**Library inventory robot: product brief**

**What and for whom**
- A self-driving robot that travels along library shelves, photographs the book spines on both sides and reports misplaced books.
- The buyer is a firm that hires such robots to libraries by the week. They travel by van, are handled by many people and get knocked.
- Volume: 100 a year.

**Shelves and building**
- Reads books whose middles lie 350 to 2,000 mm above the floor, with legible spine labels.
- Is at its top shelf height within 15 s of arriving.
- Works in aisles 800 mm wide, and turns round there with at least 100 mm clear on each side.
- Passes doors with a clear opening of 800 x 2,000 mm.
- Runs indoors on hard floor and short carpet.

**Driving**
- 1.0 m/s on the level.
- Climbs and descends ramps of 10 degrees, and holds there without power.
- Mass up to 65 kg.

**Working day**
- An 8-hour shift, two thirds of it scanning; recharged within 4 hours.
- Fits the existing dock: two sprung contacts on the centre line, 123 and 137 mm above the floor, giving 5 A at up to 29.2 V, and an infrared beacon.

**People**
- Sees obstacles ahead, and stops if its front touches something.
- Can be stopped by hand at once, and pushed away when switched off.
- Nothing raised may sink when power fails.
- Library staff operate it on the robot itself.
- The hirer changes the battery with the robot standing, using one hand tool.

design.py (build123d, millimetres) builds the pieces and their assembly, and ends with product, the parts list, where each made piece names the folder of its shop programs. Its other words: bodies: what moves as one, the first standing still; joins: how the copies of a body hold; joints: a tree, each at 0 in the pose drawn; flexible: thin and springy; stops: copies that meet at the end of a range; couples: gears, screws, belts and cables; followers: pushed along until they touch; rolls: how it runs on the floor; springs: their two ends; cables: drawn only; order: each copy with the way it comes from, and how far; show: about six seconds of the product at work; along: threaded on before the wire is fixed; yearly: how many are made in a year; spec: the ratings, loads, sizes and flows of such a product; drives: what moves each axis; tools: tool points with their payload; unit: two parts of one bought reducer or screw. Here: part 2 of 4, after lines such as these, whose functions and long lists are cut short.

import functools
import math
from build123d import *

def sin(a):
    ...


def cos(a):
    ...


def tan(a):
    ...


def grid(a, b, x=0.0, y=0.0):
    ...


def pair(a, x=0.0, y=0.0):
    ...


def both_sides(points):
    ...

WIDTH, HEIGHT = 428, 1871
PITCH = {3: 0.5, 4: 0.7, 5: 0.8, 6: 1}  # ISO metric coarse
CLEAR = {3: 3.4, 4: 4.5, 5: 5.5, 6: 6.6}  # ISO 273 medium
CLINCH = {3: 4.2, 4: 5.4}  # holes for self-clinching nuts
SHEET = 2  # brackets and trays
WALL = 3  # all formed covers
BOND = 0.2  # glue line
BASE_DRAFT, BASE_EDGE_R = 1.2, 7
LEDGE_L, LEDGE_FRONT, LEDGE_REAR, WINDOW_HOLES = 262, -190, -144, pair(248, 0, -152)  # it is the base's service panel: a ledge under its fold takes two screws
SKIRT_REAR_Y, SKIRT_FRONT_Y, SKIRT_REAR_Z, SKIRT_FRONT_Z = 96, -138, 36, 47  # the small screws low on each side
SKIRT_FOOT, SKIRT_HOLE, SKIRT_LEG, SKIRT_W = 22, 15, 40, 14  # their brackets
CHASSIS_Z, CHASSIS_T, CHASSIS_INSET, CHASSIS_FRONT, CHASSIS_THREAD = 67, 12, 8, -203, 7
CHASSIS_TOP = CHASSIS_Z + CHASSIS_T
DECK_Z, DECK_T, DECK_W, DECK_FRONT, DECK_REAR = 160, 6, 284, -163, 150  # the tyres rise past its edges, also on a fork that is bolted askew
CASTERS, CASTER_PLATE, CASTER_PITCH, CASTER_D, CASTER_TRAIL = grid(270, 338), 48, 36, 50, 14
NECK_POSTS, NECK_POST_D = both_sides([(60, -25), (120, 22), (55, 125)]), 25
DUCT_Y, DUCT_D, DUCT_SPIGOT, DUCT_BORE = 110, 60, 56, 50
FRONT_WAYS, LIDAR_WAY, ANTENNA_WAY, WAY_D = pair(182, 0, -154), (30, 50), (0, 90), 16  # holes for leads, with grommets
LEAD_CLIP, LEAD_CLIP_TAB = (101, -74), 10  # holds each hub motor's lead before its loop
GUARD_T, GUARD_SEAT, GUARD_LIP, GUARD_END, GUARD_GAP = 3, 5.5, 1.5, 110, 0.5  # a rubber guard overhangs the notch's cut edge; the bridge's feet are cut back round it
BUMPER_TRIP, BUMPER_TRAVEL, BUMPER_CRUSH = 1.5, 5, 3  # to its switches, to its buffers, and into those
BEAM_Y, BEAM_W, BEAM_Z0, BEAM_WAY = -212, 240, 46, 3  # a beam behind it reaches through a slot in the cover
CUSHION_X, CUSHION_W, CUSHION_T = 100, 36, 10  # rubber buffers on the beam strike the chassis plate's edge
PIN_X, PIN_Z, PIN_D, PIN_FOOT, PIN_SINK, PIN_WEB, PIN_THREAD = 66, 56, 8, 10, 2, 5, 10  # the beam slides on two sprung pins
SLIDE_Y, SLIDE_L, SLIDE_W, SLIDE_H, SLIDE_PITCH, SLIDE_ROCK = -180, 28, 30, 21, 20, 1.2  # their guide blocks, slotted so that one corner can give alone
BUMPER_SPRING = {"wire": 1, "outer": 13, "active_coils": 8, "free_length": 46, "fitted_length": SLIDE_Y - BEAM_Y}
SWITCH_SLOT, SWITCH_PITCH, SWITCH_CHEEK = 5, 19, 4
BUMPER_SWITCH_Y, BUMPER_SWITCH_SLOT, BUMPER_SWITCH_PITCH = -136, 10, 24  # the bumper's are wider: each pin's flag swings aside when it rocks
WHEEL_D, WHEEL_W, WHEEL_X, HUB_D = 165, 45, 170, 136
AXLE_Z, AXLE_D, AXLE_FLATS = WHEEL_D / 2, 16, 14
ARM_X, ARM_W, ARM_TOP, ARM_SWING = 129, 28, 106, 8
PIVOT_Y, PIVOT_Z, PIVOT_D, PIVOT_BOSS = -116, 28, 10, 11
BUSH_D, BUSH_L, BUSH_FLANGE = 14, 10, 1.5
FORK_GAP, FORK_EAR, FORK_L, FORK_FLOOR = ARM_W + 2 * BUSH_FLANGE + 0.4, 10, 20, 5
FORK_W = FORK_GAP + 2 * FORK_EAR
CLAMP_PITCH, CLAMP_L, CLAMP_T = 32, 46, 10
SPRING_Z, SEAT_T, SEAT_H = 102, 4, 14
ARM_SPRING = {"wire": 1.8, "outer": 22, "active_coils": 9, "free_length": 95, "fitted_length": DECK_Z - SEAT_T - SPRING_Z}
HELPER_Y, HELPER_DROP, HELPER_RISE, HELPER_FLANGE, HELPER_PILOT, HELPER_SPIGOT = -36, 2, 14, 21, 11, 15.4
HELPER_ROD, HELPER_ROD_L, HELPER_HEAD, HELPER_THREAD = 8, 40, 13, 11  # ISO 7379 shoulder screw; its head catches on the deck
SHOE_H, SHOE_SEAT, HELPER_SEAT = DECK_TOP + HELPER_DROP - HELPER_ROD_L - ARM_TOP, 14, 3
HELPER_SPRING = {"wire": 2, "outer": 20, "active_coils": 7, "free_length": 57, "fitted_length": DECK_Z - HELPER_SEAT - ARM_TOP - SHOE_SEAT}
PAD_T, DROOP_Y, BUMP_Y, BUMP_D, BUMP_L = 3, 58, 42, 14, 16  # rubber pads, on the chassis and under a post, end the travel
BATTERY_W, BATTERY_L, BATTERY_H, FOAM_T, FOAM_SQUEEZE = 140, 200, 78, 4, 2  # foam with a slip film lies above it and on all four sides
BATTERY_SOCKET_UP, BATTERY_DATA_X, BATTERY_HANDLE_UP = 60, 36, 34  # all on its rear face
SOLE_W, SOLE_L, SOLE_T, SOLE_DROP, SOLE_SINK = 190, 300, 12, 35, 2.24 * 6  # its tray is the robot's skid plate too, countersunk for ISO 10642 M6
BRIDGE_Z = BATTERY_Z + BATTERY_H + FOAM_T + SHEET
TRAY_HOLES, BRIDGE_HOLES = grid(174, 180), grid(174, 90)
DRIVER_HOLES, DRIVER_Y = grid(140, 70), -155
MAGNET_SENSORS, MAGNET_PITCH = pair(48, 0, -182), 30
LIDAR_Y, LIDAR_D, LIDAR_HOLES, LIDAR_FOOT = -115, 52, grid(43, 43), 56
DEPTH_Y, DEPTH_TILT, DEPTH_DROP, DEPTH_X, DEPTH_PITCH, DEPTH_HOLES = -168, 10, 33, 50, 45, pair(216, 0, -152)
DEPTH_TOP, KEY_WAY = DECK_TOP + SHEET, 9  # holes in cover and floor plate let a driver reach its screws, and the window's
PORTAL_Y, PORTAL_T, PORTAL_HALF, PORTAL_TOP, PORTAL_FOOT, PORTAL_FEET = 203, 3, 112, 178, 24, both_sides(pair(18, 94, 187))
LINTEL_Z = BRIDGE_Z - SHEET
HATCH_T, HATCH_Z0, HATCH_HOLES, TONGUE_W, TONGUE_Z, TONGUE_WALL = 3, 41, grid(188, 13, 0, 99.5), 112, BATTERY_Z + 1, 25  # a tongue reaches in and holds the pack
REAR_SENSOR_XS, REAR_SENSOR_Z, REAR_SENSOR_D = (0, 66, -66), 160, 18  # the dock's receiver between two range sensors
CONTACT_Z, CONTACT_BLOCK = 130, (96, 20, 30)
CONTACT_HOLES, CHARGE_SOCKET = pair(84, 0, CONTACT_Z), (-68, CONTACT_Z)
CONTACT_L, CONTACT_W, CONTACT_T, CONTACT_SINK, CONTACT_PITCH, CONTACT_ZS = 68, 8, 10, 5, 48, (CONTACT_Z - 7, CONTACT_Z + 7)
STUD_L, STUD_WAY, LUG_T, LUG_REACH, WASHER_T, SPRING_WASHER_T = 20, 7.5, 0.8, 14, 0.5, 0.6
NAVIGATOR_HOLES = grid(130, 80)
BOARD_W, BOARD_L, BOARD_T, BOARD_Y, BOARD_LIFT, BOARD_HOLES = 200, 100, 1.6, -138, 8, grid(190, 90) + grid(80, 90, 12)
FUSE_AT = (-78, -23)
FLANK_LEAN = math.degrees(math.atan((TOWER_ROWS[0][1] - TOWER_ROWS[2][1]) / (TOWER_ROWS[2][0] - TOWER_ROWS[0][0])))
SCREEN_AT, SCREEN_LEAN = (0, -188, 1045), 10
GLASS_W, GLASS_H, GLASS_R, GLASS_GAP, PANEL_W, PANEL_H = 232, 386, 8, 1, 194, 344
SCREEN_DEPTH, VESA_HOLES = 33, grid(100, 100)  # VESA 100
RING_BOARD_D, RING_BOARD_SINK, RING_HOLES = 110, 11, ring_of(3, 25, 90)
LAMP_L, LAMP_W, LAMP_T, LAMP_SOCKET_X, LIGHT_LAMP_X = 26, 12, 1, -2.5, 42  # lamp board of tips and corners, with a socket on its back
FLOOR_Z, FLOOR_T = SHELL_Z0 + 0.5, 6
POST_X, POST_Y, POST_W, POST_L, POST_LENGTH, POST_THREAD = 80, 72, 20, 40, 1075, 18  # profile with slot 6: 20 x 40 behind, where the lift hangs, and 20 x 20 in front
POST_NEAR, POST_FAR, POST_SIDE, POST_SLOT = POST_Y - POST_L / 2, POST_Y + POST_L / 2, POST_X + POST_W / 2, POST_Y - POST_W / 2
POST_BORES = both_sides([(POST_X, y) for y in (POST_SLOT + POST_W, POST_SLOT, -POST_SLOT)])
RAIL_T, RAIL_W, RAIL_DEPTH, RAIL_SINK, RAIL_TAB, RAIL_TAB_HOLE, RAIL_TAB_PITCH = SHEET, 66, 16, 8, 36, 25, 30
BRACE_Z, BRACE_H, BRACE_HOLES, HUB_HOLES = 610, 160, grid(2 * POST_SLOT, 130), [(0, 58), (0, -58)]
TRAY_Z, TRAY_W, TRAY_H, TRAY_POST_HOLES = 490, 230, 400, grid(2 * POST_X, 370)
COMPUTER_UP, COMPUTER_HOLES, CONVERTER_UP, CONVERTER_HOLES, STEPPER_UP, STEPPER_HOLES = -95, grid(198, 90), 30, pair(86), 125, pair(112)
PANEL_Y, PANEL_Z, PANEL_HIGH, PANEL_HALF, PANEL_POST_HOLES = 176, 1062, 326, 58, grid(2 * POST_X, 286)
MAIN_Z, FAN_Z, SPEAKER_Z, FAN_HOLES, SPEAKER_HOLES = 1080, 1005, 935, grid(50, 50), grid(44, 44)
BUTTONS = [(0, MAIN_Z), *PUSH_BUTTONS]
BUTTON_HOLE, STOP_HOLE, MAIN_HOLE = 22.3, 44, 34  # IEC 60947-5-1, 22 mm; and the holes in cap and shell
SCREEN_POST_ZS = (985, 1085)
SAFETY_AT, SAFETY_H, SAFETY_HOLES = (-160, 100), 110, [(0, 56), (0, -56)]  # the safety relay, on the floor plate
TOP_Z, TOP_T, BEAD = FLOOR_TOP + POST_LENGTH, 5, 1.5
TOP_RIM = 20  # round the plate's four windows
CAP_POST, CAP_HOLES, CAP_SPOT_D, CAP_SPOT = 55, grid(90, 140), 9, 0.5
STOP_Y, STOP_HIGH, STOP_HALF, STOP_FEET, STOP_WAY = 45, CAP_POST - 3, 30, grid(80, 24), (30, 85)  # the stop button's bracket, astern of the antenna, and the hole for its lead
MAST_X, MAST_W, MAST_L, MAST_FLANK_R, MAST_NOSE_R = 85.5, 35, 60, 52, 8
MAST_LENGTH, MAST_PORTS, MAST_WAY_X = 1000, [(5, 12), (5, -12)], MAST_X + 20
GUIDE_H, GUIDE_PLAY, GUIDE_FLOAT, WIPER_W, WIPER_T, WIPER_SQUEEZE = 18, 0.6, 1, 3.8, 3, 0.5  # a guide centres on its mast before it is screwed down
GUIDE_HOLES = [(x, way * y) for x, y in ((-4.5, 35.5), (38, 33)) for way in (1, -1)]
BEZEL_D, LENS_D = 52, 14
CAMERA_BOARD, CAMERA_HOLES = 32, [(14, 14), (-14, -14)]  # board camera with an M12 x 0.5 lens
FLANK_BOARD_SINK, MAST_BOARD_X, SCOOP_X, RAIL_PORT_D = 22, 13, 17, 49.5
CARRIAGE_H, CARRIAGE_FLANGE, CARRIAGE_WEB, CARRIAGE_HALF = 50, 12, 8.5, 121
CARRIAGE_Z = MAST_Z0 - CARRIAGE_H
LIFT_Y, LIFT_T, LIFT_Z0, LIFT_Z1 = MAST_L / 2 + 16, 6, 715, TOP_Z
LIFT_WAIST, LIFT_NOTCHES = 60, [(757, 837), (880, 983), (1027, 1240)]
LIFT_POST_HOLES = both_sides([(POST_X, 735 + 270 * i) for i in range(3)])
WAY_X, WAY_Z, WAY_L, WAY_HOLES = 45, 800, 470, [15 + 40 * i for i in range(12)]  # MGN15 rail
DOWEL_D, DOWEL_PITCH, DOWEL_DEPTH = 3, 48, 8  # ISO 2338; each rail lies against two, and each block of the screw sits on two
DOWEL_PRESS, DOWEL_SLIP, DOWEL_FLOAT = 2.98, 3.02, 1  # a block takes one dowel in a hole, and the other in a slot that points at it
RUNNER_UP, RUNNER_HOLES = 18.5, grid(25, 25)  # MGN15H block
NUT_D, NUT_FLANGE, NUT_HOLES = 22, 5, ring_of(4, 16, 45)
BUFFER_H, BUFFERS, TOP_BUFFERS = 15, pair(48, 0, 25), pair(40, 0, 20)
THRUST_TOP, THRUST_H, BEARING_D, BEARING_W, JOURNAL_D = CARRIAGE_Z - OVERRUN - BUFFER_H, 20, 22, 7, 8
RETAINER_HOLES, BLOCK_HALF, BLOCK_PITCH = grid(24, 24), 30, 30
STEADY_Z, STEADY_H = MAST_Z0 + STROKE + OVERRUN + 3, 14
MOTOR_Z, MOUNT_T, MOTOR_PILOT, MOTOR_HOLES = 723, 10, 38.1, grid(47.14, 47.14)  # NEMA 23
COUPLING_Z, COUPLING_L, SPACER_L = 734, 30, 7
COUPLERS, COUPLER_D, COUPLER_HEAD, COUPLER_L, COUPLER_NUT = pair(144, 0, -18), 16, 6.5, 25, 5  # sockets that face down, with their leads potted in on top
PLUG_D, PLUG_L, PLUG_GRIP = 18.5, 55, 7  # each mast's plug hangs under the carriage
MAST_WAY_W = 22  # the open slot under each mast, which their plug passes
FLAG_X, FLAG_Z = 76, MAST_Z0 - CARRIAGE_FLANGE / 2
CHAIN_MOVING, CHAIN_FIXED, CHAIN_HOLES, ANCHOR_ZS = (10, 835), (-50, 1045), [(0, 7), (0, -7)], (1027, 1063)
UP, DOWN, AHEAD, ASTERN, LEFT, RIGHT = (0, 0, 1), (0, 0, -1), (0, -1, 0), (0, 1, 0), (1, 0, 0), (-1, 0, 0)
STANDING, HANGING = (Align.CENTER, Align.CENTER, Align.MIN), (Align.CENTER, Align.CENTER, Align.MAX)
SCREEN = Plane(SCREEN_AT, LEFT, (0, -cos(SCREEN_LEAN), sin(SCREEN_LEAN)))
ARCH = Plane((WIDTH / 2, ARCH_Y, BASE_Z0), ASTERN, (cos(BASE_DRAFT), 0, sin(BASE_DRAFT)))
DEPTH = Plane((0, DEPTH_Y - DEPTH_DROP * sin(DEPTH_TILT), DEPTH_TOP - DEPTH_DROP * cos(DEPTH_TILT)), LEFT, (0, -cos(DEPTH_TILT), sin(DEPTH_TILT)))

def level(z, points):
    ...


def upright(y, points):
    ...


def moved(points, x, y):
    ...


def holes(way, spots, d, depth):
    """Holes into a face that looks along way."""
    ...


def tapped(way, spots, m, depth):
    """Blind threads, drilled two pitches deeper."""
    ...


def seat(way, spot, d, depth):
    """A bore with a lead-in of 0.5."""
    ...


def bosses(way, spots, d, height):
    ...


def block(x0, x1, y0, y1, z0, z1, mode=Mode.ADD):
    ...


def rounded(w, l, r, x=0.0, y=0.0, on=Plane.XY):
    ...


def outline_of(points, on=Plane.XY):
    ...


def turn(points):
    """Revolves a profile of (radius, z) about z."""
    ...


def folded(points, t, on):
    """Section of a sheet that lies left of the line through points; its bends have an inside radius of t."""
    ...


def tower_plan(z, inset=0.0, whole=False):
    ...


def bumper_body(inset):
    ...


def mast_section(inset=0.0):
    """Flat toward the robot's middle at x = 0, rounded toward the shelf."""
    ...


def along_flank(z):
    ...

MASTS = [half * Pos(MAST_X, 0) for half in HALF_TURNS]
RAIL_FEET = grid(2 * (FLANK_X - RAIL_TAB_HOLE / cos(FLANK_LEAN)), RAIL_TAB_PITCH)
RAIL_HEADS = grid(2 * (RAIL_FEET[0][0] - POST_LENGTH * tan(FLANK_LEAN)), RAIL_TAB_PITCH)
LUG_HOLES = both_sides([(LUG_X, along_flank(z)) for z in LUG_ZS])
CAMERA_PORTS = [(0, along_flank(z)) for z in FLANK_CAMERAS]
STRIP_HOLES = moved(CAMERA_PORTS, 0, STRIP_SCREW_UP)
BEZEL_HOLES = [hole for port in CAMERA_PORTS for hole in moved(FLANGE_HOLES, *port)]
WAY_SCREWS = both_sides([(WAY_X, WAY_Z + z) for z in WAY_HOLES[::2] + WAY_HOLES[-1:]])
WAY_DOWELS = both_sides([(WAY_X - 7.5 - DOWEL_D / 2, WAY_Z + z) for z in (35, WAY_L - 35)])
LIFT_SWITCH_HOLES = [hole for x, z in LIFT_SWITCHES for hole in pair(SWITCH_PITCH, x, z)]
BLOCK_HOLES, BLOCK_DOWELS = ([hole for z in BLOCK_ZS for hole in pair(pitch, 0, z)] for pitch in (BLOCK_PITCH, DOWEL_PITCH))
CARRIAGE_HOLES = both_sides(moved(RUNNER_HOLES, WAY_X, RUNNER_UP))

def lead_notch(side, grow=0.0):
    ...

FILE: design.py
def make_pivot_fork():
    high = CHASSIS_Z - PIVOT_Z
    with BuildPart() as fork:
        block(-FORK_W / 2, FORK_W / 2, -FORK_L / 2, FORK_L / 2, 0, high + FORK_L / 2)
        fillet(fork.edges().filter_by(Axis.Z), 2)
        block(-FORK_GAP / 2, FORK_GAP / 2, -FORK_L, FORK_L, FORK_FLOOR, 2 * high, Mode.SUBTRACT)
        seat(LEFT, (FORK_W / 2, 0, high), PIVOT_D, FORK_W)
        tapped(DOWN, level(0, pair(FORK_GAP + FORK_EAR)), 5, 10)
    return fork.part


def arm_side():
    """The tail is sloped below and above, to land flat on its two pads."""
    top, sole, pivot = ARM_TOP - AXLE_Z, 0.5 - AXLE_FLATS / 2, Vector(PIVOT_Y, PIVOT_Z - AXLE_Z)
    swung = lambda y, z, angle: pivot + (Vector(y, z - AXLE_Z) - pivot).rotate(Axis.Z, angle)
    root, tip = (swung(DROOP_Y + y, CHASSIS_TOP + PAD_T, ARM_SWING) for y in (-16, 16))
    hump = swung(BUMP_Y - 10, DECK_Z - BUMP_L - PAD_T, -ARM_SWING)
    throat, heel, back, shoulder = pivot + (16, PIVOT_BOSS), Vector(-CLAMP_L / 2 - 4, sole), Vector(HELPER_Y - 13, top), Vector(16, top)
    nose = [pivot + corner for corner in ((-PIVOT_BOSS, PIVOT_BOSS), (-PIVOT_BOSS, -PIVOT_BOSS), (8, -PIVOT_BOSS))]
    with BuildSketch(Plane.YZ) as side:
        Polygon(*map(Vector, [*nose, heel, (-heel.X, sole), root, tip, (tip.X, hump.Y - (tip.X - hump.X) * tan(ARM_SWING)), hump, shoulder, back, throat]), align=None)
        fillet(side.vertices().group_by(Axis.X)[0], PIVOT_BOSS - 1)
        fillet([side.vertices().sort_by_distance(corner)[0] for corner in (throat, heel, root, hump, shoulder, back)], 8)
    return side.sketch


def make_arm():
    """Built about the wheel's axle, whose upper flat lies in the notch."""
    sole = 0.5 - AXLE_FLATS / 2
    with BuildPart() as arm:
        extrude(arm_side(), ARM_W / 2, both=True)
        for side in (1, -1):
            seat((side, 0, 0), (side * ARM_W / 2, PIVOT_Y, PIVOT_Z - AXLE_Z), BUSH_D, ARM_W / 2)
        block(-ARM_W, ARM_W, -AXLE_D / 2 - 0.1, AXLE_D / 2 + 0.1, sole, AXLE_FLATS / 2, Mode.SUBTRACT)
        tapped(DOWN, [(0, way * CLAMP_PITCH / 2, sole) for way in (1, -1)], 6, 13)
        holes(UP, [(0, 0, ARM_TOP - AXLE_Z)], ARM_SPRING["outer"] + 1, ARM_TOP - SPRING_Z)
    return arm.part


def make_axle_clamp():
    with BuildPart() as clamp:
        extrude(rounded(ARM_W, CLAMP_L, 3), CLAMP_T)
        holes(DOWN, [(0, way * CLAMP_PITCH / 2, 0) for way in (1, -1)], CLEAR[6], CLAMP_T)
    return clamp.part


def make_pivot_bush():
    bore, r = PIVOT_D / 2, BUSH_D / 2 + 0.03
    with BuildPart() as bush:
        turn([(bore, BUSH_FLANGE), (9, BUSH_FLANGE), (9, 0), (r, 0), (r, 0.5 - BUSH_L), (r - 0.5, -BUSH_L), (bore, -BUSH_L)])
    return bush.part


def make_pivot_pin():
    r, groove = PIVOT_D / 2 - 0.04, -FORK_W - 0.1  # groove for DIN 6799 8
    with BuildPart() as pin:
        turn([(0, 3), (6.5, 3), (7, 2.5), (7, 0), (r, 0), (r, groove), (4, groove), (4, groove - 1.1), (r, groove - 1.1), (r, groove - 3.5), (r - 0.5, groove - 4), (0, groove - 4)])
    return pin.part


def make_spring_seat():
    with BuildPart() as spigot:
        turn([(2.5, 0), (12, 0), (12, -SEAT_T), (8.5, -SEAT_T), (8.5, -SEAT_T - 3), (6, -SEAT_H), (2.5, -SEAT_H)])  # M5 right through
    return spigot.part


def make_helper_guide():
    """It guides the shoulder screw and seats the spring; its lower end is the shoe's stop."""
    bore, spigot, pilot, end = HELPER_ROD / 2 + 0.05, HELPER_SPIGOT / 2, HELPER_PILOT / 2, ARM_TOP + SHOE_H + HELPER_RISE - DECK_Z
    with BuildPart() as guide:
        turn([(bore, DECK_T - 0.5), (pilot - 0.5, DECK_T - 0.5), (pilot, DECK_T - 1), (pilot, 0), (HELPER_FLANGE / 2, 0), (HELPER_FLANGE / 2, -HELPER_SEAT),
              (spigot, -HELPER_SEAT), (spigot, end + 1), (spigot - 1, end), (bore, end)])
    return guide.part


def make_helper_shoe():
    """Its greased sole falls away all round by more than the arm swings."""
    flange, spigot, sole = HELPER_FLANGE / 2, HELPER_SPIGOT / 2, 5
    with BuildPart() as shoe:
        turn([(0, 0), (sole, 0), (flange, (flange - sole) * tan(ARM_SWING + 4)), (flange, SHOE_SEAT), (spigot, SHOE_SEAT),
              (spigot, SHOE_H - 1), (spigot - 1, SHOE_H), (0, SHOE_H)])
        tapped(UP, [(0, 0, SHOE_H)], 6, HELPER_THREAD + 2)
    return shoe.part


def make_bump_stop():
    with BuildPart() as post:
        Cylinder(BUMP_D / 2, BUMP_L, align=HANGING)
        chamfer(post.edges().filter_by(GeomType.CIRCLE), 0.5)
        tapped(UP, [(0, 0, 0)], 5, 12)
    return post.part


def coil(wire, outer, fitted_length, **others):
    with BuildPart() as spring:
        turn([(outer / 2 - wire, 0), (outer / 2, 0), (outer / 2, fitted_length), (outer / 2 - wire, fitted_length)])
    return spring.part


def make_arm_spring():
    return coil(**ARM_SPRING)


def make_helper_spring():
    return coil(**HELPER_SPRING)


def make_bumper_spring():
    return coil(**BUMPER_SPRING)


def make_bumper_beam():
    """Its bowed face is bonded to the bumper; both pins stand on its flat back, and so are parallel."""
    pins = pair(2 * PIN_X, 0, PIN_Z)
    with BuildPart() as beam:
        block(-BEAM_W / 2, BEAM_W / 2, BEAM_Y - 20, BEAM_Y, BEAM_Z0, CHASSIS_TOP)
        add(bumper_body(WALL + BOND / 2), mode=Mode.INTERSECT)
        holes(ASTERN, upright(BEAM_Y, pins), PIN_FOOT + 0.1, PIN_SINK)
        holes(ASTERN, upright(BEAM_Y, pins), CLEAR[5], 20)
        holes(AHEAD, upright(BEAM_Y - 20, pins), PIN_FOOT, 20 - PIN_SINK - PIN_WEB)
    return beam.part


def make_bumper_buffer():
    with BuildPart() as buffer:
        extrude(rounded(CUSHION_W, CHASSIS_T, 2), CUSHION_T)
    return buffer.part


def make_bumper_pin():
    """From the beam: the foot inside the spring, the slide, the groove for DIN 6799 6, and the flag for the switch."""
    r, foot, groove, flag = PIN_D / 2 - 0.1, PIN_FOOT / 2, BEAM_Y - SLIDE_Y - SLIDE_L, BEAM_Y - BUMPER_SWITCH_Y + BUMPER_TRIP
    shoulder = BEAM_Y - SLIDE_Y + BUMPER_TRAVEL + BUMPER_CRUSH + 1
    with BuildPart() as pin:
        turn([(0, PIN_SINK), (foot - 0.5, PIN_SINK), (foot, PIN_SINK - 0.5), (foot, shoulder), (r, shoulder), (r, groove), (3, groove), (3, groove - 0.8), (r, groove - 0.8),
              (r, groove - 2.5), (r - 0.5, groove - 3), (1.5, groove - 3), (1.5, flag), (0, flag)])
        tapped(UP, [(0, 0, PIN_SINK)], 5, PIN_THREAD)
    return pin.part


def make_bumper_guide():
    with BuildPart() as guide:
        extrude(rounded(SLIDE_W, SLIDE_L, 2), -SLIDE_H)
        with BuildSketch(Plane.XZ):
            with Locations((0, PIN_Z - CHASSIS_Z)):
                SlotOverall(PIN_D + SLIDE_ROCK, PIN_D)
        extrude(amount=SLIDE_L, both=True, mode=Mode.SUBTRACT)
        holes(UP, level(0, pair(SLIDE_PITCH)), CLEAR[4], SLIDE_H)
    return guide.part


def make_skirt_bracket():
    with BuildPart() as bracket:
        extrude(folded([(SKIRT_LEG * tan(BASE_DRAFT), -SKIRT_LEG), (0, 0), (-SKIRT_FOOT, 0)], SHEET, Plane.XZ), SKIRT_W / 2, both=True)
        holes(UP, [(-SKIRT_HOLE, 0, 0)], CLEAR[4], SHEET)
        holes(ARCH.z_dir, [((CHASSIS_Z - z) * tan(BASE_DRAFT), 0, z - CHASSIS_Z) for z in (SKIRT_REAR_Z, SKIRT_FRONT_Z)], CLINCH[3], SHEET)
    return bracket.part


def make_hatch_bracket():
    """Two feet, two legs and a lintel, with a notch for the backs of the charge contacts."""
    face, way = Plane.XZ.offset(-PORTAL_Y), BATTERY_W + 2 * FOAM_T + 4
    with BuildPart() as portal:
        extrude(folded([(PORTAL_Y - PORTAL_FOOT, CHASSIS_TOP), (PORTAL_Y, CHASSIS_TOP), (PORTAL_Y, PORTAL_TOP)], PORTAL_T, Plane.YZ), PORTAL_HALF, both=True)
        fillet(portal.edges().filter_by(Axis.Y).group_by(Axis.Z)[-1], 5)
        extrude(rounded(way, 2 * LINTEL_Z, 4, on=face), PORTAL_FOOT, mode=Mode.SUBTRACT)
        extrude(rounded(CONTACT_L, 2 * (CONTACT_Z + CONTACT_BLOCK[2] / 2 - 1), 4, on=face), PORTAL_T, mode=Mode.SUBTRACT)
        holes(DOWN, level(CHASSIS_TOP, PORTAL_FEET), CLEAR[4], PORTAL_T)
        holes(ASTERN, upright(PORTAL_Y, CONTACT_HOLES), CLEAR[4], PORTAL_T)
        holes(ASTERN, upright(PORTAL_Y, HATCH_HOLES), CLINCH[4], PORTAL_T)
        holes(ASTERN, [(x, PORTAL_Y, REAR_SENSOR_Z) for x in REAR_SENSOR_XS], REAR_SENSOR_D + 0.5, PORTAL_T)
        holes(ASTERN, upright(PORTAL_Y, [CHARGE_SOCKET]), COUPLER_D + 0.5, PORTAL_T)
    return portal.part


def hat(half, high, brim, on):
    """Section of a bracket whose feet lie on y = 0; half and high are its outside sizes."""
    return folded([(brim, SHEET), (half, SHEET), (half, high), (-half, high), (-half, SHEET), (-brim, SHEET)], SHEET, on)


def make_battery_tray():
    with BuildPart() as tray:
        extrude(rounded(SOLE_W, SOLE_L, 12), SOLE_T)
        holes(DOWN, level(0, TRAY_HOLES), CLEAR[6], SOLE_T)
        with Locations(*level(0, TRAY_HOLES)):
            Cone(SOLE_SINK / 2, CLEAR[6] / 2, (SOLE_SINK - CLEAR[6]) / 2, align=STANDING, mode=Mode.SUBTRACT)
    return tray.part


def make_battery_bridge():
    high = BRIDGE_Z - CHASSIS_TOP
    with BuildPart() as bridge:
        extrude(hat(BATTERY_W / 2 + FOAM_T + SHEET, high, BRIDGE_HOLES[0][0] + 7, Plane.XZ), 56, both=True)
        holes(DOWN, level(0, BRIDGE_HOLES), CLEAR[4], SHEET)
        for side in (1, -1):
            extrude(lead_notch(side, GUARD_SEAT + GUARD_GAP), SHEET, mode=Mode.SUBTRACT)
    return bridge.part


def make_battery_pad():
    with BuildPart() as pad:
        extrude(rounded(24, 100, 5), FOAM_T + FOAM_SQUEEZE)
    return pad.part


def make_battery_liner():
    with BuildPart() as liner:
        extrude(rounded(100, CHASSIS_T, 2), FOAM_T + FOAM_SQUEEZE)
    return liner.part


def make_depth_camera_bracket():
    """It lies on the deck: a leg for the depth cameras, two wings for its screws, and a tongue for the lidar."""
    leg, (wing_x, wing_y), tongue = DEPTH_DROP + 12, DEPTH_HOLES[0], LIDAR_FOOT + 12
    with BuildPart() as bracket:
        extrude(folded([(wing_y, 0), (DEPTH_Y, 0), (DEPTH_Y - leg * sin(DEPTH_TILT), -leg * cos(DEPTH_TILT))], SHEET, Plane.YZ), 82, both=True)
        extrude(rounded(2 * wing_x + 14, 20, 4, 0, wing_y), -SHEET)
        extrude(rounded(tongue, tongue, 4, 0, LIDAR_Y - 4), -SHEET)
        holes(UP, level(0, DEPTH_HOLES), CLEAR[4], SHEET)
        holes(UP, level(0, moved(LIDAR_HOLES, 0, LIDAR_Y)), CLEAR[3], SHEET)
        holes(DEPTH.z_dir, [DEPTH.origin + (x, 0, -DEPTH_TOP) for x, y in both_sides(pair(DEPTH_PITCH, DEPTH_X))], CLEAR[3], SHEET)
    return bracket.part


def make_contact_block():
    """Its back lies on z = 0, against the portal."""
    w, t, h = CONTACT_BLOCK
    rows = [(0, z - CONTACT_Z) for z in CONTACT_ZS]
    with BuildPart() as holder:
        extrude(rounded(w, h, 3), t)
        with BuildSketch(Plane.XY.offset(t)):
            with Locations(*rows):
                SlotOverall(CONTACT_L + 0.3, CONTACT_W + 0.3)
        extrude(amount=-CONTACT_SINK, mode=Mode.SUBTRACT)
        holes(DOWN, level(0, [hole for row in rows for hole in pair(CONTACT_PITCH, *row)]), CLEAR[3], t)
        holes(DOWN, level(0, rows), STUD_WAY, t)
        tapped(DOWN, level(0, moved(CONTACT_HOLES, 0, -CONTACT_Z)), 4, 11)
    return holder.part


def make_charge_contact():
    with BuildPart() as contact:
        with BuildSketch():
            SlotOverall(CONTACT_L, CONTACT_W)
        extrude(amount=CONTACT_T)
        tapped(DOWN, level(0, pair(CONTACT_PITCH) + [(0, 0)]), 3, 6)
    return contact.part


def make_power_board():
    with BuildPart() as board:
        extrude(rounded(BOARD_W, BOARD_L, 3), BOARD_T)
        holes(DOWN, level(0, BOARD_HOLES), 3.2, BOARD_T)
        holes(DOWN, level(0, [FUSE_AT]), 2.4, BOARD_T)  # for the fuse holder's peg
    return board.part


def make_ring_board():
    with BuildPart() as board:
        Cylinder(RING_BOARD_D / 2, BOARD_T, align=STANDING)
        holes(DOWN, level(0, RING_HOLES), 3.2, BOARD_T)
    return board.part


def make_lamp_board():
    with BuildPart() as board:
        extrude(rounded(LAMP_W, LAMP_L, 1), LAMP_T)
    return board.part


# ---------------------------------------------------------------- the tower's frame and the lift

def make_floor_plate():
    with BuildPart() as plate:
        extrude(tower_plan(FLOOR_Z, WALL + 2, whole=True), FLOOR_T, dir=UP)
        holes(DOWN, level(0, [(0, DUCT_Y)]), DUCT_SPIGOT + 0.3, FLOOR_T)
        holes(DOWN, level(0, NECK_POSTS), CLEAR[6], FLOOR_T)
        holes(DOWN, level(0, POST_BORES), CLEAR[5], FLOOR_T)
        holes(DOWN, level(0, DEPTH_HOLES + WINDOW_HOLES), KEY_WAY, FLOOR_T)
        holes(DOWN, level(0, RAIL_FEET + moved(SAFETY_HOLES, *SAFETY_AT) + [(y, x) for x, y in NAVIGATOR_HOLES]), 4, FLOOR_T)
        holes(DOWN, level(0, moved(BOARD_HOLES, 0, BOARD_Y)), 3, FLOOR_T)
    return plate.part


def make_top_plate():
    with BuildSketch() as windows:
        add(tower_plan(TOP_Z, TOP_RIM, whole=True))
        with Locations((0, POST_W / 2)):
            Rectangle(2 * POST_SIDE + 4, 2 * POST_FAR, mode=Mode.SUBTRACT)
        Rectangle(WIDTH, MAST_L + 26, mode=Mode.SUBTRACT)
        Rectangle(TOP_RIM, WIDTH, mode=Mode.SUBTRACT)
        square = lambda v: sum(edge.geom_type == GeomType.LINE and any(v == end for end in edge.vertices()) for edge in windows.edges())
        fillet([v for v in windows.vertices() if square(v)], 6)
    with BuildPart() as plate:
        extrude(tower_plan(TOP_Z, -BEAD, whole=True), TOP_T, dir=UP)
        extrude(windows.sketch, TOP_T, dir=UP, mode=Mode.SUBTRACT)
        for mast in MASTS:
            extrude(mast * mast_section(-1.5), TOP_T, dir=UP, mode=Mode.SUBTRACT)
        holes(DOWN, level(0, [ANTENNA_WAY, STOP_WAY]), WAY_D, TOP_T)
        holes(DOWN, level(0, POST_BORES), CLEAR[5], TOP_T)
        holes(DOWN, level(0, RAIL_HEADS + CAP_HOLES + moved(STOP_FEET, 0, STOP_Y) + both_sides(moved(GUIDE_HOLES, MAST_X, 0))), 4, TOP_T)
    return plate.part


def post_slot(angle):
    side = [(10, 3.1), (8.2, 3.1), (8.2, 5.5), (6.6, 5.5), (3.5, 2.4)]
    Polygon(*[(a, -b) for a, b in side], *side[::-1], align=None, rotation=angle, mode=Mode.SUBTRACT)


def post_profile():
    core = [(8.2, 2.9), (6.1, 2.9), (2.6, 6.4)]
    core += [(-a, b) for a, b in core[::-1]]
    with BuildSketch() as profile:
        RectangleRounded(POST_W, POST_L, 1.5)
        Polygon(*core, *[(-a, -b) for a, b in core], align=None, mode=Mode.SUBTRACT)
        for way in (1, -1):
            with Locations((0, way * POST_W / 2)):
                Circle((5 - PITCH[5]) / 2, mode=Mode.SUBTRACT)
                for angle in (0, 90 * way, 180):
                    post_slot(angle)
    return profile.sketch


def front_post_profile():
    with BuildSketch() as profile:
        RectangleRounded(POST_W, POST_W, 1.5)
        Circle((5 - PITCH[5]) / 2, mode=Mode.SUBTRACT)
        for angle in (0, 90, 180, 270):
            post_slot(angle)
    return profile.sketch


def sawn_post(profile, bores):
    with BuildPart() as post:
        extrude(profile, POST_LENGTH, dir=UP)
        holes(DOWN, level(0, bores), 5, POST_THREAD)
        holes(UP, level(POST_LENGTH, bores), 5, POST_THREAD)
    return post.part


def make_frame_post():
    return sawn_post(post_profile(), [(0, POST_W / 2), (0, -POST_W / 2)])


def make_front_post():
    return sawn_post(front_post_profile(), [(0, 0)])

def make_camera_rail():
    """A channel behind the side strip, with a foot at each end; built on the plane of the flank."""
    high, lean = along_flank(TOP_Z), tan(FLANK_LEAN)
    ends = [(high + RAIL_TAB * lean, -RAIL_TAB), (high + RAIL_SINK * lean, -RAIL_SINK), (RAIL_SINK * lean, -RAIL_SINK), (RAIL_TAB * lean, -RAIL_TAB)]
    channel = [(RAIL_W / 2, -RAIL_SINK - RAIL_DEPTH), (RAIL_W / 2, -RAIL_SINK), (-RAIL_W / 2, -RAIL_SINK), (-RAIL_W / 2, -RAIL_SINK - RAIL_DEPTH)]
    with BuildPart() as rail:
        extrude(folded(ends, RAIL_T, Plane.YZ), RAIL_W / 2 - 8, both=True)
        extrude(folded(channel, RAIL_T, Plane.XZ.offset(-high / 2)), high / 2 - 20, both=True)
        holes(UP, level(-RAIL_SINK, CAMERA_PORTS), RAIL_PORT_D, RAIL_T)
        holes(UP, level(-RAIL_SINK, STRIP_HOLES + LUG_HOLES + BEZEL_HOLES), CLINCH[3], RAIL_T)
        for way, y in ((-1, 0), (1, high)):
            holes((0, way * cos(FLANK_LEAN), way * sin(FLANK_LEAN)), [(x, y + RAIL_TAB_HOLE * lean, -RAIL_TAB_HOLE) for x, _ in pair(RAIL_TAB_PITCH)], CLEAR[4], RAIL_T)
    return rail.part


def make_side_brace():
    with BuildPart() as brace:
        extrude(rounded(2 * POST_Y, BRACE_H, 5), SHEET)
        holes(DOWN, level(0, BRACE_HOLES), CLEAR[5], SHEET)
        holes(DOWN, level(0, HUB_HOLES), CLINCH[4], SHEET)
    return brace.part


def make_computer_tray():
    with BuildPart() as tray:
        extrude(rounded(TRAY_W, TRAY_H, 8), SHEET)
        holes(DOWN, level(0, TRAY_POST_HOLES), CLEAR[5], SHEET)
        holes(DOWN, level(0, moved(COMPUTER_HOLES, 0, COMPUTER_UP) + moved(CONVERTER_HOLES, 0, CONVERTER_UP) + moved(STEPPER_HOLES, 0, STEPPER_UP)), CLINCH[4], SHEET)
    return tray.part


def make_rear_panel():
    high = PANEL_Y - POST_FAR
    with BuildPart() as panel:
        extrude(hat(PANEL_HALF, high, POST_SIDE + 2, Plane.XZ), PANEL_HIGH / 2, both=True)
        holes(DOWN, level(0, PANEL_POST_HOLES), CLEAR[5], SHEET)
        for way in (1, -1):  # windows in both webs
            extrude(rounded(PANEL_HIGH / 2 - 30, high - 32, 10, way * (PANEL_HIGH / 4 - 4), high / 2, Plane.YZ), PANEL_HALF + 1, both=True, mode=Mode.SUBTRACT)
        holes(UP, level(high, moved(BUTTONS, 0, -PANEL_Z)), BUTTON_HOLE, SHEET)
        holes(UP, [(0, FAN_Z - PANEL_Z, high)], 56, SHEET)
        holes(UP, [(0, SPEAKER_Z - PANEL_Z, high)], 46, SHEET)
        holes(UP, level(high, moved(FAN_HOLES, 0, FAN_Z - PANEL_Z) + moved(SPEAKER_HOLES, 0, SPEAKER_Z - PANEL_Z)), CLINCH[3], SHEET)
    return panel.part


def make_screen_bracket():
    """Built on the plane of the screen; its wings lie against the front posts."""
    half = POST_SIDE + SHEET
    with BuildPart() as bracket:
        extrude(folded([(half, -160), (half, -SCREEN_DEPTH), (-half, -SCREEN_DEPTH), (-half, -160)], SHEET, Plane.XZ), 75, both=True)
        split(bisect_by=Plane(SCREEN.to_local_coords(Vector(0, -POST_NEAR, 0)), z_dir=(0, -sin(SCREEN_LEAN), cos(SCREEN_LEAN))))
        holes(UP, level(-SCREEN_DEPTH, VESA_HOLES), CLEAR[4], SHEET)
        holes(UP, [(0, 0, -SCREEN_DEPTH)], 60, SHEET)
        holes(LEFT, [SCREEN.to_local_coords(Vector(half, -POST_SLOT, z)) for z in SCREEN_POST_ZS], CLEAR[5], 2 * half)
    return bracket.part


def make_chain_anchor():
    with BuildPart() as anchor:
        extrude(rounded(POST_SIDE + CHAIN_FIXED[0] + 14, 60, 4, (POST_SIDE - CHAIN_FIXED[0] - 14) / 2), SHEET)
        holes(DOWN, [(POST_X, z - CHAIN_FIXED[1], 0) for z in ANCHOR_ZS], CLEAR[5], SHEET)
        holes(DOWN, level(0, moved(CHAIN_HOLES, -CHAIN_FIXED[0], 0)), CLINCH[3], SHEET)
    return anchor.part


def make_stop_bracket():
    """It carries the stop button under the cap."""
    with BuildPart() as bracket:
        extrude(hat(STOP_HALF, STOP_HIGH, STOP_FEET[0][0] + 8, Plane.XZ), 19, both=True)
        holes(DOWN, level(0, STOP_FEET), CLEAR[4], SHEET)
        holes(UP, [(0, 0, STOP_HIGH)], BUTTON_HOLE, SHEET)
    return bracket.part


def make_lift_plate():
    with BuildPart() as plate:
        extrude(rounded(2 * POST_SIDE, LIFT_Z1 - LIFT_Z0, 5, 0, (LIFT_Z1 + LIFT_Z0) / 2), -LIFT_T)
        for z in (910, 1045, 1180):
            extrude(rounded(50, 105, 12, 0, z), -LIFT_T, mode=Mode.SUBTRACT)
        for z0, z1 in LIFT_NOTCHES:
            for x, _ in pair(2 * POST_SIDE):
                extrude(rounded(2 * (POST_SIDE - LIFT_WAIST), z1 - z0, 12, x, (z0 + z1) / 2), -LIFT_T, mode=Mode.SUBTRACT)
        holes(UP, level(0, LIFT_POST_HOLES + BLOCK_HOLES), CLEAR[5], LIFT_T)
        holes(UP, level(0, WAY_DOWELS + BLOCK_DOWELS), DOWEL_PRESS, LIFT_T)
        holes(UP, level(0, WAY_SCREWS + LIFT_SWITCH_HOLES), 3, LIFT_T)
    return plate.part


def lift_block(ahead, high):
    """A block about the lead screw, dowelled and screwed to the lift plate from behind."""
    extrude(rounded(2 * BLOCK_HALF, LIFT_Y + ahead, 3, 0, (LIFT_Y - ahead) / 2), high)
    hole, slot = upright(LIFT_Y, pair(DOWEL_PITCH, 0, high / 2))
    holes(ASTERN, [hole], DOWEL_SLIP, DOWEL_DEPTH)
    with BuildSketch(Plane(slot, LEFT, AHEAD)) as outline:
        SlotCenterToCenter(DOWEL_FLOAT, DOWEL_SLIP)
    extrude(outline.sketch, DOWEL_DEPTH, mode=Mode.SUBTRACT)
    chamfer([edge for mouth in faces().sort_by(Axis.Y)[-1].inner_wires() for edge in mouth.edges()], 0.5)
    tapped(ASTERN, upright(LIFT_Y, pair(BLOCK_PITCH, 0, high / 2)), 5, 12)


def make_motor_mount():
    with BuildPart() as mount:
        lift_block(30, MOUNT_T)
        seat(DOWN, (0, 0, 0), MOTOR_PILOT + 0.05, MOUNT_T)
        holes(DOWN, level(0, MOTOR_HOLES), 4, MOUNT_T)
    return mount.part


def make_thrust_block():
    with BuildPart() as housing:
        lift_block(20, THRUST_H)
        seat(UP, (0, 0, THRUST_H), BEARING_D, 2 * BEARING_W)
        holes(UP, [(0, 0, THRUST_H)], BEARING_D - 3, THRUST_H)
        tapped(UP, level(THRUST_H, RETAINER_HOLES), 3, 8)
        tapped(UP, level(THRUST_H, BUFFERS), 4, 8)
    return housing.part


def make_steady_block():
    with BuildPart() as housing:
        lift_block(18, STEADY_H)
        seat(UP, (0, 0, STEADY_H), BEARING_D, BEARING_W + 1)
        holes(UP, [(0, 0, STEADY_H)], BEARING_D - 3, STEADY_H)
    return housing.part


def make_bearing_retainer():
    with BuildPart() as retainer:
        extrude(rounded(35, 35, 5), SHEET)
        holes(DOWN, [(0, 0, 0)], BEARING_D - 3, SHEET)
        holes(DOWN, level(0, RETAINER_HOLES), CLEAR[3], SHEET)
    return retainer.part


def make_bearing_spacer():
    with BuildPart() as spacer:
        turn([(4.1, 0), (6, 0), (6, SPACER_L), (4.1, SPACER_L)])
    return spacer.part


def make_carriage():
    """A flange that the masts stand on, a web for the two runners, and a boss for the nut."""
    back, under = MAST_L / 2, CARRIAGE_H - CARRIAGE_FLANGE
    with BuildPart() as carriage:
        with BuildSketch() as body:
            web = [(22, -back), (22, back - CARRIAGE_WEB), (64, back - CARRIAGE_WEB), (64, back)]
            Polygon(*web, *[(-x, y) for x, y in web[::-1]], align=None)
            fillet(body.vertices().filter_by_position(Axis.X, -23, 23).group_by(Axis.Y)[-1], 6.5)
        extrude(amount=under, dir=UP)
        extrude(rounded(2 * CARRIAGE_HALF, 2 * back, 2, on=Plane.XY.offset(under)), CARRIAGE_FLANGE)
        seat(DOWN, (0, 0, 0), NUT_D + 0.1, CARRIAGE_H)
        tapped(DOWN, level(0, NUT_HOLES), 4, 10)
        holes(DOWN, level(under, both_sides(moved(MAST_PORTS, MAST_X, 0))), CLEAR[4], CARRIAGE_FLANGE)
        holes(DOWN, level(under, COUPLERS), COUPLER_D + 0.5, CARRIAGE_FLANGE)
        with BuildSketch():
            with Locations(*pair(2 * CARRIAGE_HALF)):
                SlotOverall(2 * (CARRIAGE_HALF - MAST_WAY_X) + MAST_WAY_W / 2, MAST_WAY_W)
        extrude(amount=CARRIAGE_H, mode=Mode.SUBTRACT)
        holes(ASTERN, upright(back, CARRIAGE_HOLES), CLEAR[3], CARRIAGE_WEB)
        holes(ASTERN, [(FLAG_X, back, FLAG_Z - CARRIAGE_Z)], DOWEL_PRESS, 9.5)
        tapped(AHEAD, upright(-back, moved(CHAIN_HOLES, CHAIN_MOVING[0], CHAIN_MOVING[1] - CARRIAGE_Z)), 3, 7)
    return carriage.part


def guide_outline():
    return rounded(MAST_W + 20, MAST_L + 23, 6, MAST_W / 2 - 0.5)


def make_mast_guide():
    with BuildPart() as guide:
        extrude(guide_outline(), GUIDE_H)
        extrude(mast_section(-GUIDE_PLAY), GUIDE_H, dir=UP, mode=Mode.SUBTRACT)
        chamfer(guide.faces().sort_by(Axis.Z)[0].inner_wires()[0].edges(), 1)
        extrude(Pos(0, 0, GUIDE_H) * mast_section(-WIPER_W), WIPER_T, dir=DOWN, mode=Mode.SUBTRACT)
        holes(DOWN, level(0, GUIDE_HOLES), 4 + 2 * GUIDE_FLOAT, GUIDE_H)
    return guide.part


def make_mast_wiper():
    with BuildPart() as wiper:
        extrude(mast_section(-WIPER_W), WIPER_T, dir=UP)
        extrude(mast_section(WIPER_SQUEEZE), WIPER_T, dir=UP, mode=Mode.SUBTRACT)
    return wiper.part


def make_wiper_plate():
    with BuildPart() as plate:
        extrude(guide_outline(), SHEET)
        extrude(mast_section(-GUIDE_PLAY - GUIDE_FLOAT), SHEET, dir=UP, mode=Mode.SUBTRACT)
        holes(DOWN, level(0, GUIDE_HOLES), CLEAR[4], SHEET)
    return plate.part


# ---------------------------------------------------------------- bought units

def make_hub_stator():
    """6.5 inch hub servo, fixed part: z points outward from the middle of the tyre."""
    seat, end = ARM_X + ARM_W / 2 - WHEEL_X, ARM_X - ARM_W / 2 - WHEEL_X
    with BuildPart() as stator:
        turn([(3.5, end), (AXLE_D / 2, end), (AXLE_D / 2, seat), (11, seat), (11, -15), (60, -15), (60, 15), (0, 15), (0, seat), (3.5, seat)])
        for way in (1, -1):
            with Locations((0, way * (AXLE_FLATS / 2 + 2), end)):
                Box(AXLE_D, 4, ARM_W, align=STANDING, mode=Mode.SUBTRACT)
    return stator.part


def make_hub_rotor():
    r, w = HUB_D / 2, WHEEL_W / 2
    with BuildPart() as rotor:
        turn([(11.05, -w), (r, -w), (r, w), (r - 6, w), (r - 10, w - 3), (20, w - 3), (16, w), (0, w), (0, 15.1), (61, 15.1), (61, -15.1), (11.05, -15.1)])
    return rotor.part


def make_tyre():
    w = WHEEL_W / 2
    with BuildPart() as tyre:
        turn([(HUB_D / 2, -w), (WHEEL_D / 2, -w), (WHEEL_D / 2, w), (HUB_D / 2, w)])
        fillet(tyre.edges().filter_by(GeomType.CIRCLE).group_by(SortBy.RADIUS)[-1], 9)
    return tyre.part


def make_caster_plate():
    with BuildPart() as plate:
        extrude(rounded(CASTER_PLATE, CASTER_PLATE, 6), -3)
        turn([(0, -3), (17, -3), (17, -7), (5, -7), (5, -12.1), (9, -12.1), (9, -14), (0, -14)])
        holes(UP, level(0, grid(CASTER_PITCH, CASTER_PITCH)), CLEAR[5], 3)
    return plate.part


def make_caster_fork():
    axle = CASTER_D / 2 - CHASSIS_Z
    with BuildPart() as fork:
        turn([(5.05, -7.05), (19, -7.05), (19, -12), (5.05, -12)])
        cheek = [(-12, -12), (12, -12), (CASTER_TRAIL + 8, axle + 4), (CASTER_TRAIL + 6, axle - 7), (CASTER_TRAIL - 6, axle - 7)]
        for x in (-12, 12):
            extrude(outline_of(cheek, Plane.YZ.offset(x)), 1.25, both=True)
        bosses(LEFT, [(-13.5, CASTER_TRAIL, axle)], 6, 27)
    return fork.part


def make_caster_wheel():
    with BuildPart() as wheel:
        turn([(3.05, -10.6), (7, -10.6), (7, -10), (CASTER_D / 2, -10), (CASTER_D / 2, 10), (7, 10), (7, 10.6), (3.05, 10.6)])
        fillet(wheel.edges().filter_by(GeomType.CIRCLE).group_by(SortBy.RADIUS)[-1], 4)
    return wheel.part


def make_battery():
    rear, up = BATTERY_L / 2, BATTERY_SOCKET_UP
    with BuildPart() as battery:
        extrude(rounded(96, 48, 10, 0, rear, Plane.XY.offset(BATTERY_HANDLE_UP)), 8)  # handle
        extrude(rounded(84, 38, 5, 0, rear, Plane.XY.offset(BATTERY_HANDLE_UP)), 8, mode=Mode.SUBTRACT)
        extrude(rounded(BATTERY_W, BATTERY_L, 6), BATTERY_H)
        block(-8, 8, rear, rear + 8, up - 4, up + 4)  # XT60 socket
        block(BATTERY_DATA_X - 6, BATTERY_DATA_X + 6, rear, rear + 6, up - 3, up + 3)  # data socket
    return battery.part


def cased(w, l, h, flange, screws, m, sockets=(), fins=0):
    """An electronic unit on its mounting flange; sockets are (x, y, width, length) at half its height."""
    with BuildPart() as unit:
        extrude(rounded(*flange, 3), 3)
        extrude(rounded(w, l, 3), h)
        holes(DOWN, level(0, screws), CLEAR[m], 3)
        for x, y, a, b in sockets:
            block(x - a / 2, x + a / 2, y - b / 2, y + b / 2, h / 2 - 4, h / 2 + 4)
        if fins:
            with Locations((0, 0, h)), GridLocations((w - 16) / fins, 0, fins, 1):
                Box((w - 16) / fins / 2, l, 6, align=HANGING, mode=Mode.SUBTRACT)
    return unit.part


def make_navigation_computer():
    return cased(116, 100, 36, (140, 100), NAVIGATOR_HOLES, 4, [(x, y, 14, 6) for x in (-40, -20, 0, 20, 40) for y in (50, -50)] + [(-58, y, 6, 14) for y in (24, -24)], 10)


def make_wheel_driver():
    return cased(126, 94, 31, (150, 94), DRIVER_HOLES, 4, [(x, y, 8, 13) for x in (63, -63) for y in (-18, -2, 14)], 10)


def make_vision_computer():
    return cased(184, 130, 50, (210, 130), COMPUTER_HOLES, 4, [(x, y, 14, 6) for x in (-70, -42, -14, 14, 42, 70) for y in (65, -65)], 14)


def make_converter():
    return cased(74, 64, 32, (96, 30), CONVERTER_HOLES, 4, [(x, y, 10, 6) for x in (-24, -8, 8, 24) for y in (32, -32)], 6)


def make_lift_driver():
    return cased(100, 75, 34, (122, 75), STEPPER_HOLES, 4, [(x, 37.5, 22, 8) for x in (-30, 0, 30)], 8)


def make_usb_hub():
    return cased(44, 104, 24, (30, 126), HUB_HOLES, 4, [(x, y, 4, 14) for x in (22, -22) for y in (-36, -12, 12, 36)])


def make_safety_relay():
    with BuildPart() as relay:
        add(cased(22.5, 100, SAFETY_H, (22.5, 122), SAFETY_HOLES, 4, [(11, 10, 6, 30)]))
        block(-8, 8, 24, 48, SAFETY_H, SAFETY_H + 6)  # sockets of the stop and the reset button
    return relay.part


def make_rear_sensor():
    """A threaded barrel; z = 0 is the back of its head."""
    with BuildPart() as sensor:
        turn([(0, -24), (REAR_SENSOR_D / 2, -24), (REAR_SENSOR_D / 2, 0), (11.5, 0), (11.5, 1.5), (10.5, 2.5), (7, 2.5), (7, 2), (0, 2)])
    return sensor.part


def make_lidar():
    with BuildPart() as lidar:
        extrude(rounded(LIDAR_FOOT, LIDAR_FOOT, 6), 14)
        turn([(0, 14), (LIDAR_D / 2, 14), (LIDAR_D / 2, 24), (LIDAR_D / 2 - 1, 24), (LIDAR_D / 2 - 2, 37), (LIDAR_D / 2 - 5, 41), (0, 41)])
        block(-6, 6, 28, 31, 3, 11)
        holes(DOWN, level(0, LIDAR_HOLES), 3, 8)
    return lidar.part


def make_depth_camera():
    with BuildPart() as camera:
        with BuildSketch():
            SlotOverall(90, 25)
        extrude(amount=25)
        holes(UP, level(25, [(-32, 0), (-18, 0), (0, 0), (32, 0)]), 9, 1)
        holes(DOWN, level(0, pair(DEPTH_PITCH)), 3, 4)
    return camera.part


def make_magnetic_sensor():
    with BuildPart() as sensor:
        extrude(rounded(20, MAGNET_PITCH + 10, 3), 3)
        extrude(rounded(20, 20, 3), 36)
        holes(DOWN, [(0, way * MAGNET_PITCH / 2, 0) for way in (1, -1)], CLEAR[3], 3)
    return sensor.part


def make_photo_switch(slot, pitch):
    """A flag passes through its slot along y, 11 above its foot."""
    with BuildPart() as switch:
        extrude(rounded(pitch + 7, 13, 2), 3)
        block(-slot / 2 - SWITCH_CHEEK, slot / 2 + SWITCH_CHEEK, -3.2, 3.2, 3, 15)
        block(-slot / 2, slot / 2, -4, 4, 6, 15, Mode.SUBTRACT)
        holes(DOWN, level(0, pair(pitch)), CLEAR[3], 3)
    return switch.part


def make_camera():
    """z = 0 is the front of its board."""
    with BuildPart() as camera:
        extrude(rounded(CAMERA_BOARD, CAMERA_BOARD, 2), -BOARD_T)
        turn([(0, 0), (9, 0), (9, 7), (6, 7), (6, 15), (LENS_D / 2, 15), (LENS_D / 2, 20), (5, 20), (3, 19), (0, 19.5)])
        block(-4, 4, -12, -7, -BOARD_T - 3, -BOARD_T)
        holes(UP, level(0, CAMERA_HOLES), 2.4, BOARD_T)
    return camera.part


def make_screen():
    with BuildPart() as screen:
        extrude(rounded(GLASS_W, GLASS_H, GLASS_R), -3)
        extrude(rounded(GLASS_W - 14, GLASS_H - 14, 4), -SCREEN_DEPTH)
        block(-PANEL_W / 2, PANEL_W / 2, -PANEL_H / 2, PANEL_H / 2, -4, 0, Mode.SUBTRACT)
        block(-18, 18, -6, 6, -SCREEN_DEPTH - 4, -SCREEN_DEPTH)
        holes(DOWN, level(-SCREEN_DEPTH, VESA_HOLES), 4, 8)
    return screen.part


def make_screen_panel():
    with BuildPart() as panel:
        Box(PANEL_W, PANEL_H, 4, align=HANGING)
    return panel.part


def make_fan():
    with BuildPart() as fan:
        extrude(rounded(60, 60, 4), 10)
        holes(DOWN, [(0, 0, 0)], 57, 10)
        Cylinder(13, 10, align=STANDING)
        with Locations((0, 0, 5)), PolarLocations(20.5, 7):
            Box(17, 11, 1, rotation=(35, 0, 0))
        holes(DOWN, level(0, FAN_HOLES), CLEAR[3], 10)
    return fan.part


def make_speaker():
    with BuildPart() as speaker:
        extrude(rounded(53, 53, 6), 3)
        turn([(0, 3), (24, 3), (14, 14), (16, 14), (16, 24), (0, 24)])
        Cone(22, 8, 8, align=STANDING, mode=Mode.SUBTRACT)
        holes(DOWN, level(0, SPEAKER_HOLES), CLEAR[3], 3)
    return speaker.part


def make_stop_button():
    with BuildPart() as button:
        turn([(0, -40), (10, -40), (10, -14), (11, -14), (11, 0), (15, 0), (15, 10), (10, 10), (10, 19), (20, 19), (20, 26), (15, 31), (0, 33)])
    return button.part


def make_main_switch():
    with BuildPart() as switch:
        turn([(0, -40), (10, -40), (10, -14), (11, -14), (11, 0), (15, 0), (15, 18), (0, 18)])
        block(-3, 3, -13, 13, 18, 28)
    return switch.part


def make_push_button():
    with BuildPart() as button:
        turn([(0, -40), (10, -40), (10, -14), (11, -14), (11, 0), (15, 0), (15, 17), (12, 17), (12, 15), (11, 15), (11, 16.5), (0, 16.5)])
    return button.part


def make_mast_coupler():
    """z = 0 is the back of its head; its thread takes the panel nut, and then the plug's ring."""
    with BuildPart() as coupler:
        turn([(0, -COUPLER_L), (COUPLER_D / 2, -COUPLER_L), (COUPLER_D / 2, 0), (10, 0), (10, 2.5), (7, 2.5), (7, COUPLER_HEAD), (0, COUPLER_HEAD)])
    return coupler.part


def make_mast_plug():
    """z = 0 is the face that meets the socket; its pins are left undrawn"""
    r, end = PLUG_D / 2, PLUG_GRIP - PLUG_L
    with BuildPart() as plug:
        turn([(0, 0), (COUPLER_D / 2, 0), (COUPLER_D / 2, PLUG_GRIP), (r, PLUG_GRIP), (r, -8), (r - 1, -8), (r - 1, end + 10), (r - 3, end), (0, end)])
    return plug.part


def make_charge_socket():
    """z = 0 is the back of its head, which a cap closes."""
    with BuildPart() as socket:
        turn([(0, -16), (COUPLER_D / 2, -16), (COUPLER_D / 2, 0), (10, 0), (10, 2.5), (8.5, 2.5), (8.5, 7), (7.5, 8), (0, 8)])
    return socket.part


def make_cable_lug():
    """A ring with a crimp barrel along x."""
    with BuildPart() as lug:
        Cylinder(3, LUG_T, align=STANDING)
        block(0, LUG_REACH, -2, 2, 0, LUG_T)
        bosses(LEFT, [(LUG_REACH - 7, 0, 2.2)], 4, 7)
        holes(DOWN, [(0, 0, 0)], 3.2, LUG_T)
    return lug.part


def make_helper_screw():
    """z = 0 is the end of its shoulder."""
    r, head, top = HELPER_ROD / 2 - 0.02, HELPER_HEAD / 2, HELPER_ROD_L + 5.5
    with BuildPart() as screw:
        turn([(0, -HELPER_THREAD), (2.4, -HELPER_THREAD), (3, 0.6 - HELPER_THREAD), (3, 0), (r, 0), (r, HELPER_ROD_L), (head, HELPER_ROD_L), (head, top - 0.6), (head - 0.6, top), (0, top)])
        with BuildSketch(Plane.XY.offset(top)):
            RegularPolygon(2, 6, major_radius=False)
        extrude(amount=-3.3, mode=Mode.SUBTRACT)
    return screw.part


def make_antenna():
    with BuildPart() as antenna:
        turn([(0, 0), (27, 0), (27, 8), (22, 15), (0, 15)])
    return antenna.part


def make_lift_rail():
    """MGN15: it runs along y, and stands on z = 0."""
    side = [(7.5, 0), (7.5, 5.5), (6.3, 6.7), (7.5, 7.9), (7.5, 10)]
    with BuildPart() as rail:
        extrude(outline_of(side + [(-x, z) for x, z in side[::-1]], Plane.XZ), WAY_L, dir=ASTERN)
        holes(UP, [(0, y, 10) for y in WAY_HOLES], 3.5, 10)
        holes(UP, [(0, y, 10) for y in WAY_HOLES], 6, 4.5)
    return rail.part


def make_lift_runner():
    side = [(16, 16), (16, 4), (7.55, 4), (7.55, 5.55), (6.4, 6.7), (7.55, 7.85), (7.55, 10.05)]
    with BuildPart() as runner:
        extrude(outline_of(side + [(-x, z) for x, z in side[::-1]], Plane.XZ), 29.4, both=True)
        holes(UP, level(16, RUNNER_HOLES), 3, 4)
    return runner.part


NUT_Z, NUT_THREAD = THRUST_TOP - 2 * BEARING_W - SPACER_L, 11  # the lock nut's face, and the thread below it
STEADY_SEAT = STEADY_Z + STEADY_H - BEARING_W


def make_lead_screw():
    r, tail, top = JOURNAL_D / 2, 6.35 / 2, STEADY_SEAT + BEARING_W
    with BuildPart() as screw:
        turn([(0, COUPLING_Z + 16), (tail, COUPLING_Z + 16), (tail, NUT_Z - NUT_THREAD), (r, NUT_Z - NUT_THREAD), (r, THRUST_TOP), (6, THRUST_TOP), (6, STEADY_SEAT), (r, STEADY_SEAT),
              (r, top), (3, top), (3, top + 0.75), (r, top + 0.75), (r, top + 2.5), (r - 0.5, top + 3), (0, top + 3)])
        block(-4, 4, -4, 0.5 - tail, COUPLING_Z, COUPLING_Z + COUPLING_L, Mode.SUBTRACT)
    return screw.part


def make_lead_nut():
    with BuildPart() as nut:
        turn([(6.25, -NUT_FLANGE), (21, -NUT_FLANGE), (21, 0), (NUT_D / 2, 0), (NUT_D / 2, 24), (NUT_D / 2 - 1, 25), (6.25, 25)])  # ISO 2904: 12.5 at the root of its thread
        holes(UP, level(0, NUT_HOLES), CLEAR[4], NUT_FLANGE)
    return nut.part


def make_lift_motor():
    with BuildPart() as motor:
        extrude(rounded(57, 57, 5), -5)
        with BuildSketch(Plane.XY.offset(-5)):
            Rectangle(57, 57)
            with GridLocations(57, 57, 2, 2):
                RectangleRounded(20, 20, 5, mode=Mode.SUBTRACT)
        extrude(amount=-71)
        Cylinder(MOTOR_PILOT / 2, 1.6, align=STANDING)
        block(-10, 10, 28.5, 35, -70, -58)
        holes(UP, [(0, 0, 1.6)], JOURNAL_D + 0.1, 62)
        holes(UP, [(0, 0, -8)], 30, 44)
        holes(UP, level(0, MOTOR_HOLES), 5, 5)
    return motor.part


def make_lift_rotor():
    r = JOURNAL_D / 2
    with BuildPart() as rotor:
        turn([(0, -60), (r, -60), (r, -51.9), (14.7, -51.9), (14.7, -8.1), (r, -8.1), (r, 24), (0, 24)])
        block(-r, r, -r, 0.5 - r, 8, 24, Mode.SUBTRACT)
    return rotor.part


def make_coupling():
    with BuildPart() as coupling:
        turn([(JOURNAL_D / 2, 0), (12.5, 0), (12.5, 12), (11, 12), (11, 18), (12.5, 18), (12.5, COUPLING_L), (6.35 / 2, COUPLING_L), (6.35 / 2, 15), (JOURNAL_D / 2, 15)])
        holes(AHEAD, [(0, -12.5, 6), (0, -12.5, COUPLING_L - 6)], 4, 12.5)
    return coupling.part


def make_chain_end():
    with BuildPart() as end:
        block(-11, 11, -14, 14, 0, 17)
        block(-8.5, 8.5, -14, 14, 3, 17, Mode.SUBTRACT)
        holes(DOWN, level(0, CHAIN_HOLES), CLEAR[3], 3)
    return end.part


def make_grommet(plate):
    r = WAY_D / 2
    with BuildPart() as grommet:
        turn([(r - 2, 1.5), (r + 1.5, 1.5), (r + 1.5, 0), (r, 0), (r, -plate), (r + 0.8, -plate), (r, -plate - 1.5), (r - 2, -plate - 1.5)])
    return grommet.part


def make_lead_clip():
    """A P-clip, built about its screw; the lead runs along y."""
    with BuildPart() as clip:
        block(-5, LEAD_CLIP_TAB, -5, 5, 0, 1.6)
        bosses(ASTERN, [(LEAD_CLIP_TAB, -5, 4.5)], 9, 10)
        holes(ASTERN, [(LEAD_CLIP_TAB, 5, 4.5)], 6, 10)
        holes(DOWN, [(0, 0, 0)], CLEAR[4], 1.6)
    return clip.part


def make_lift_buffer():
    with BuildPart() as buffer:
        turn([(0, -6), (2, -6), (2, 0), (5, 0), (5, BUFFER_H - 1), (4, BUFFER_H), (0, BUFFER_H)])
    return buffer.part
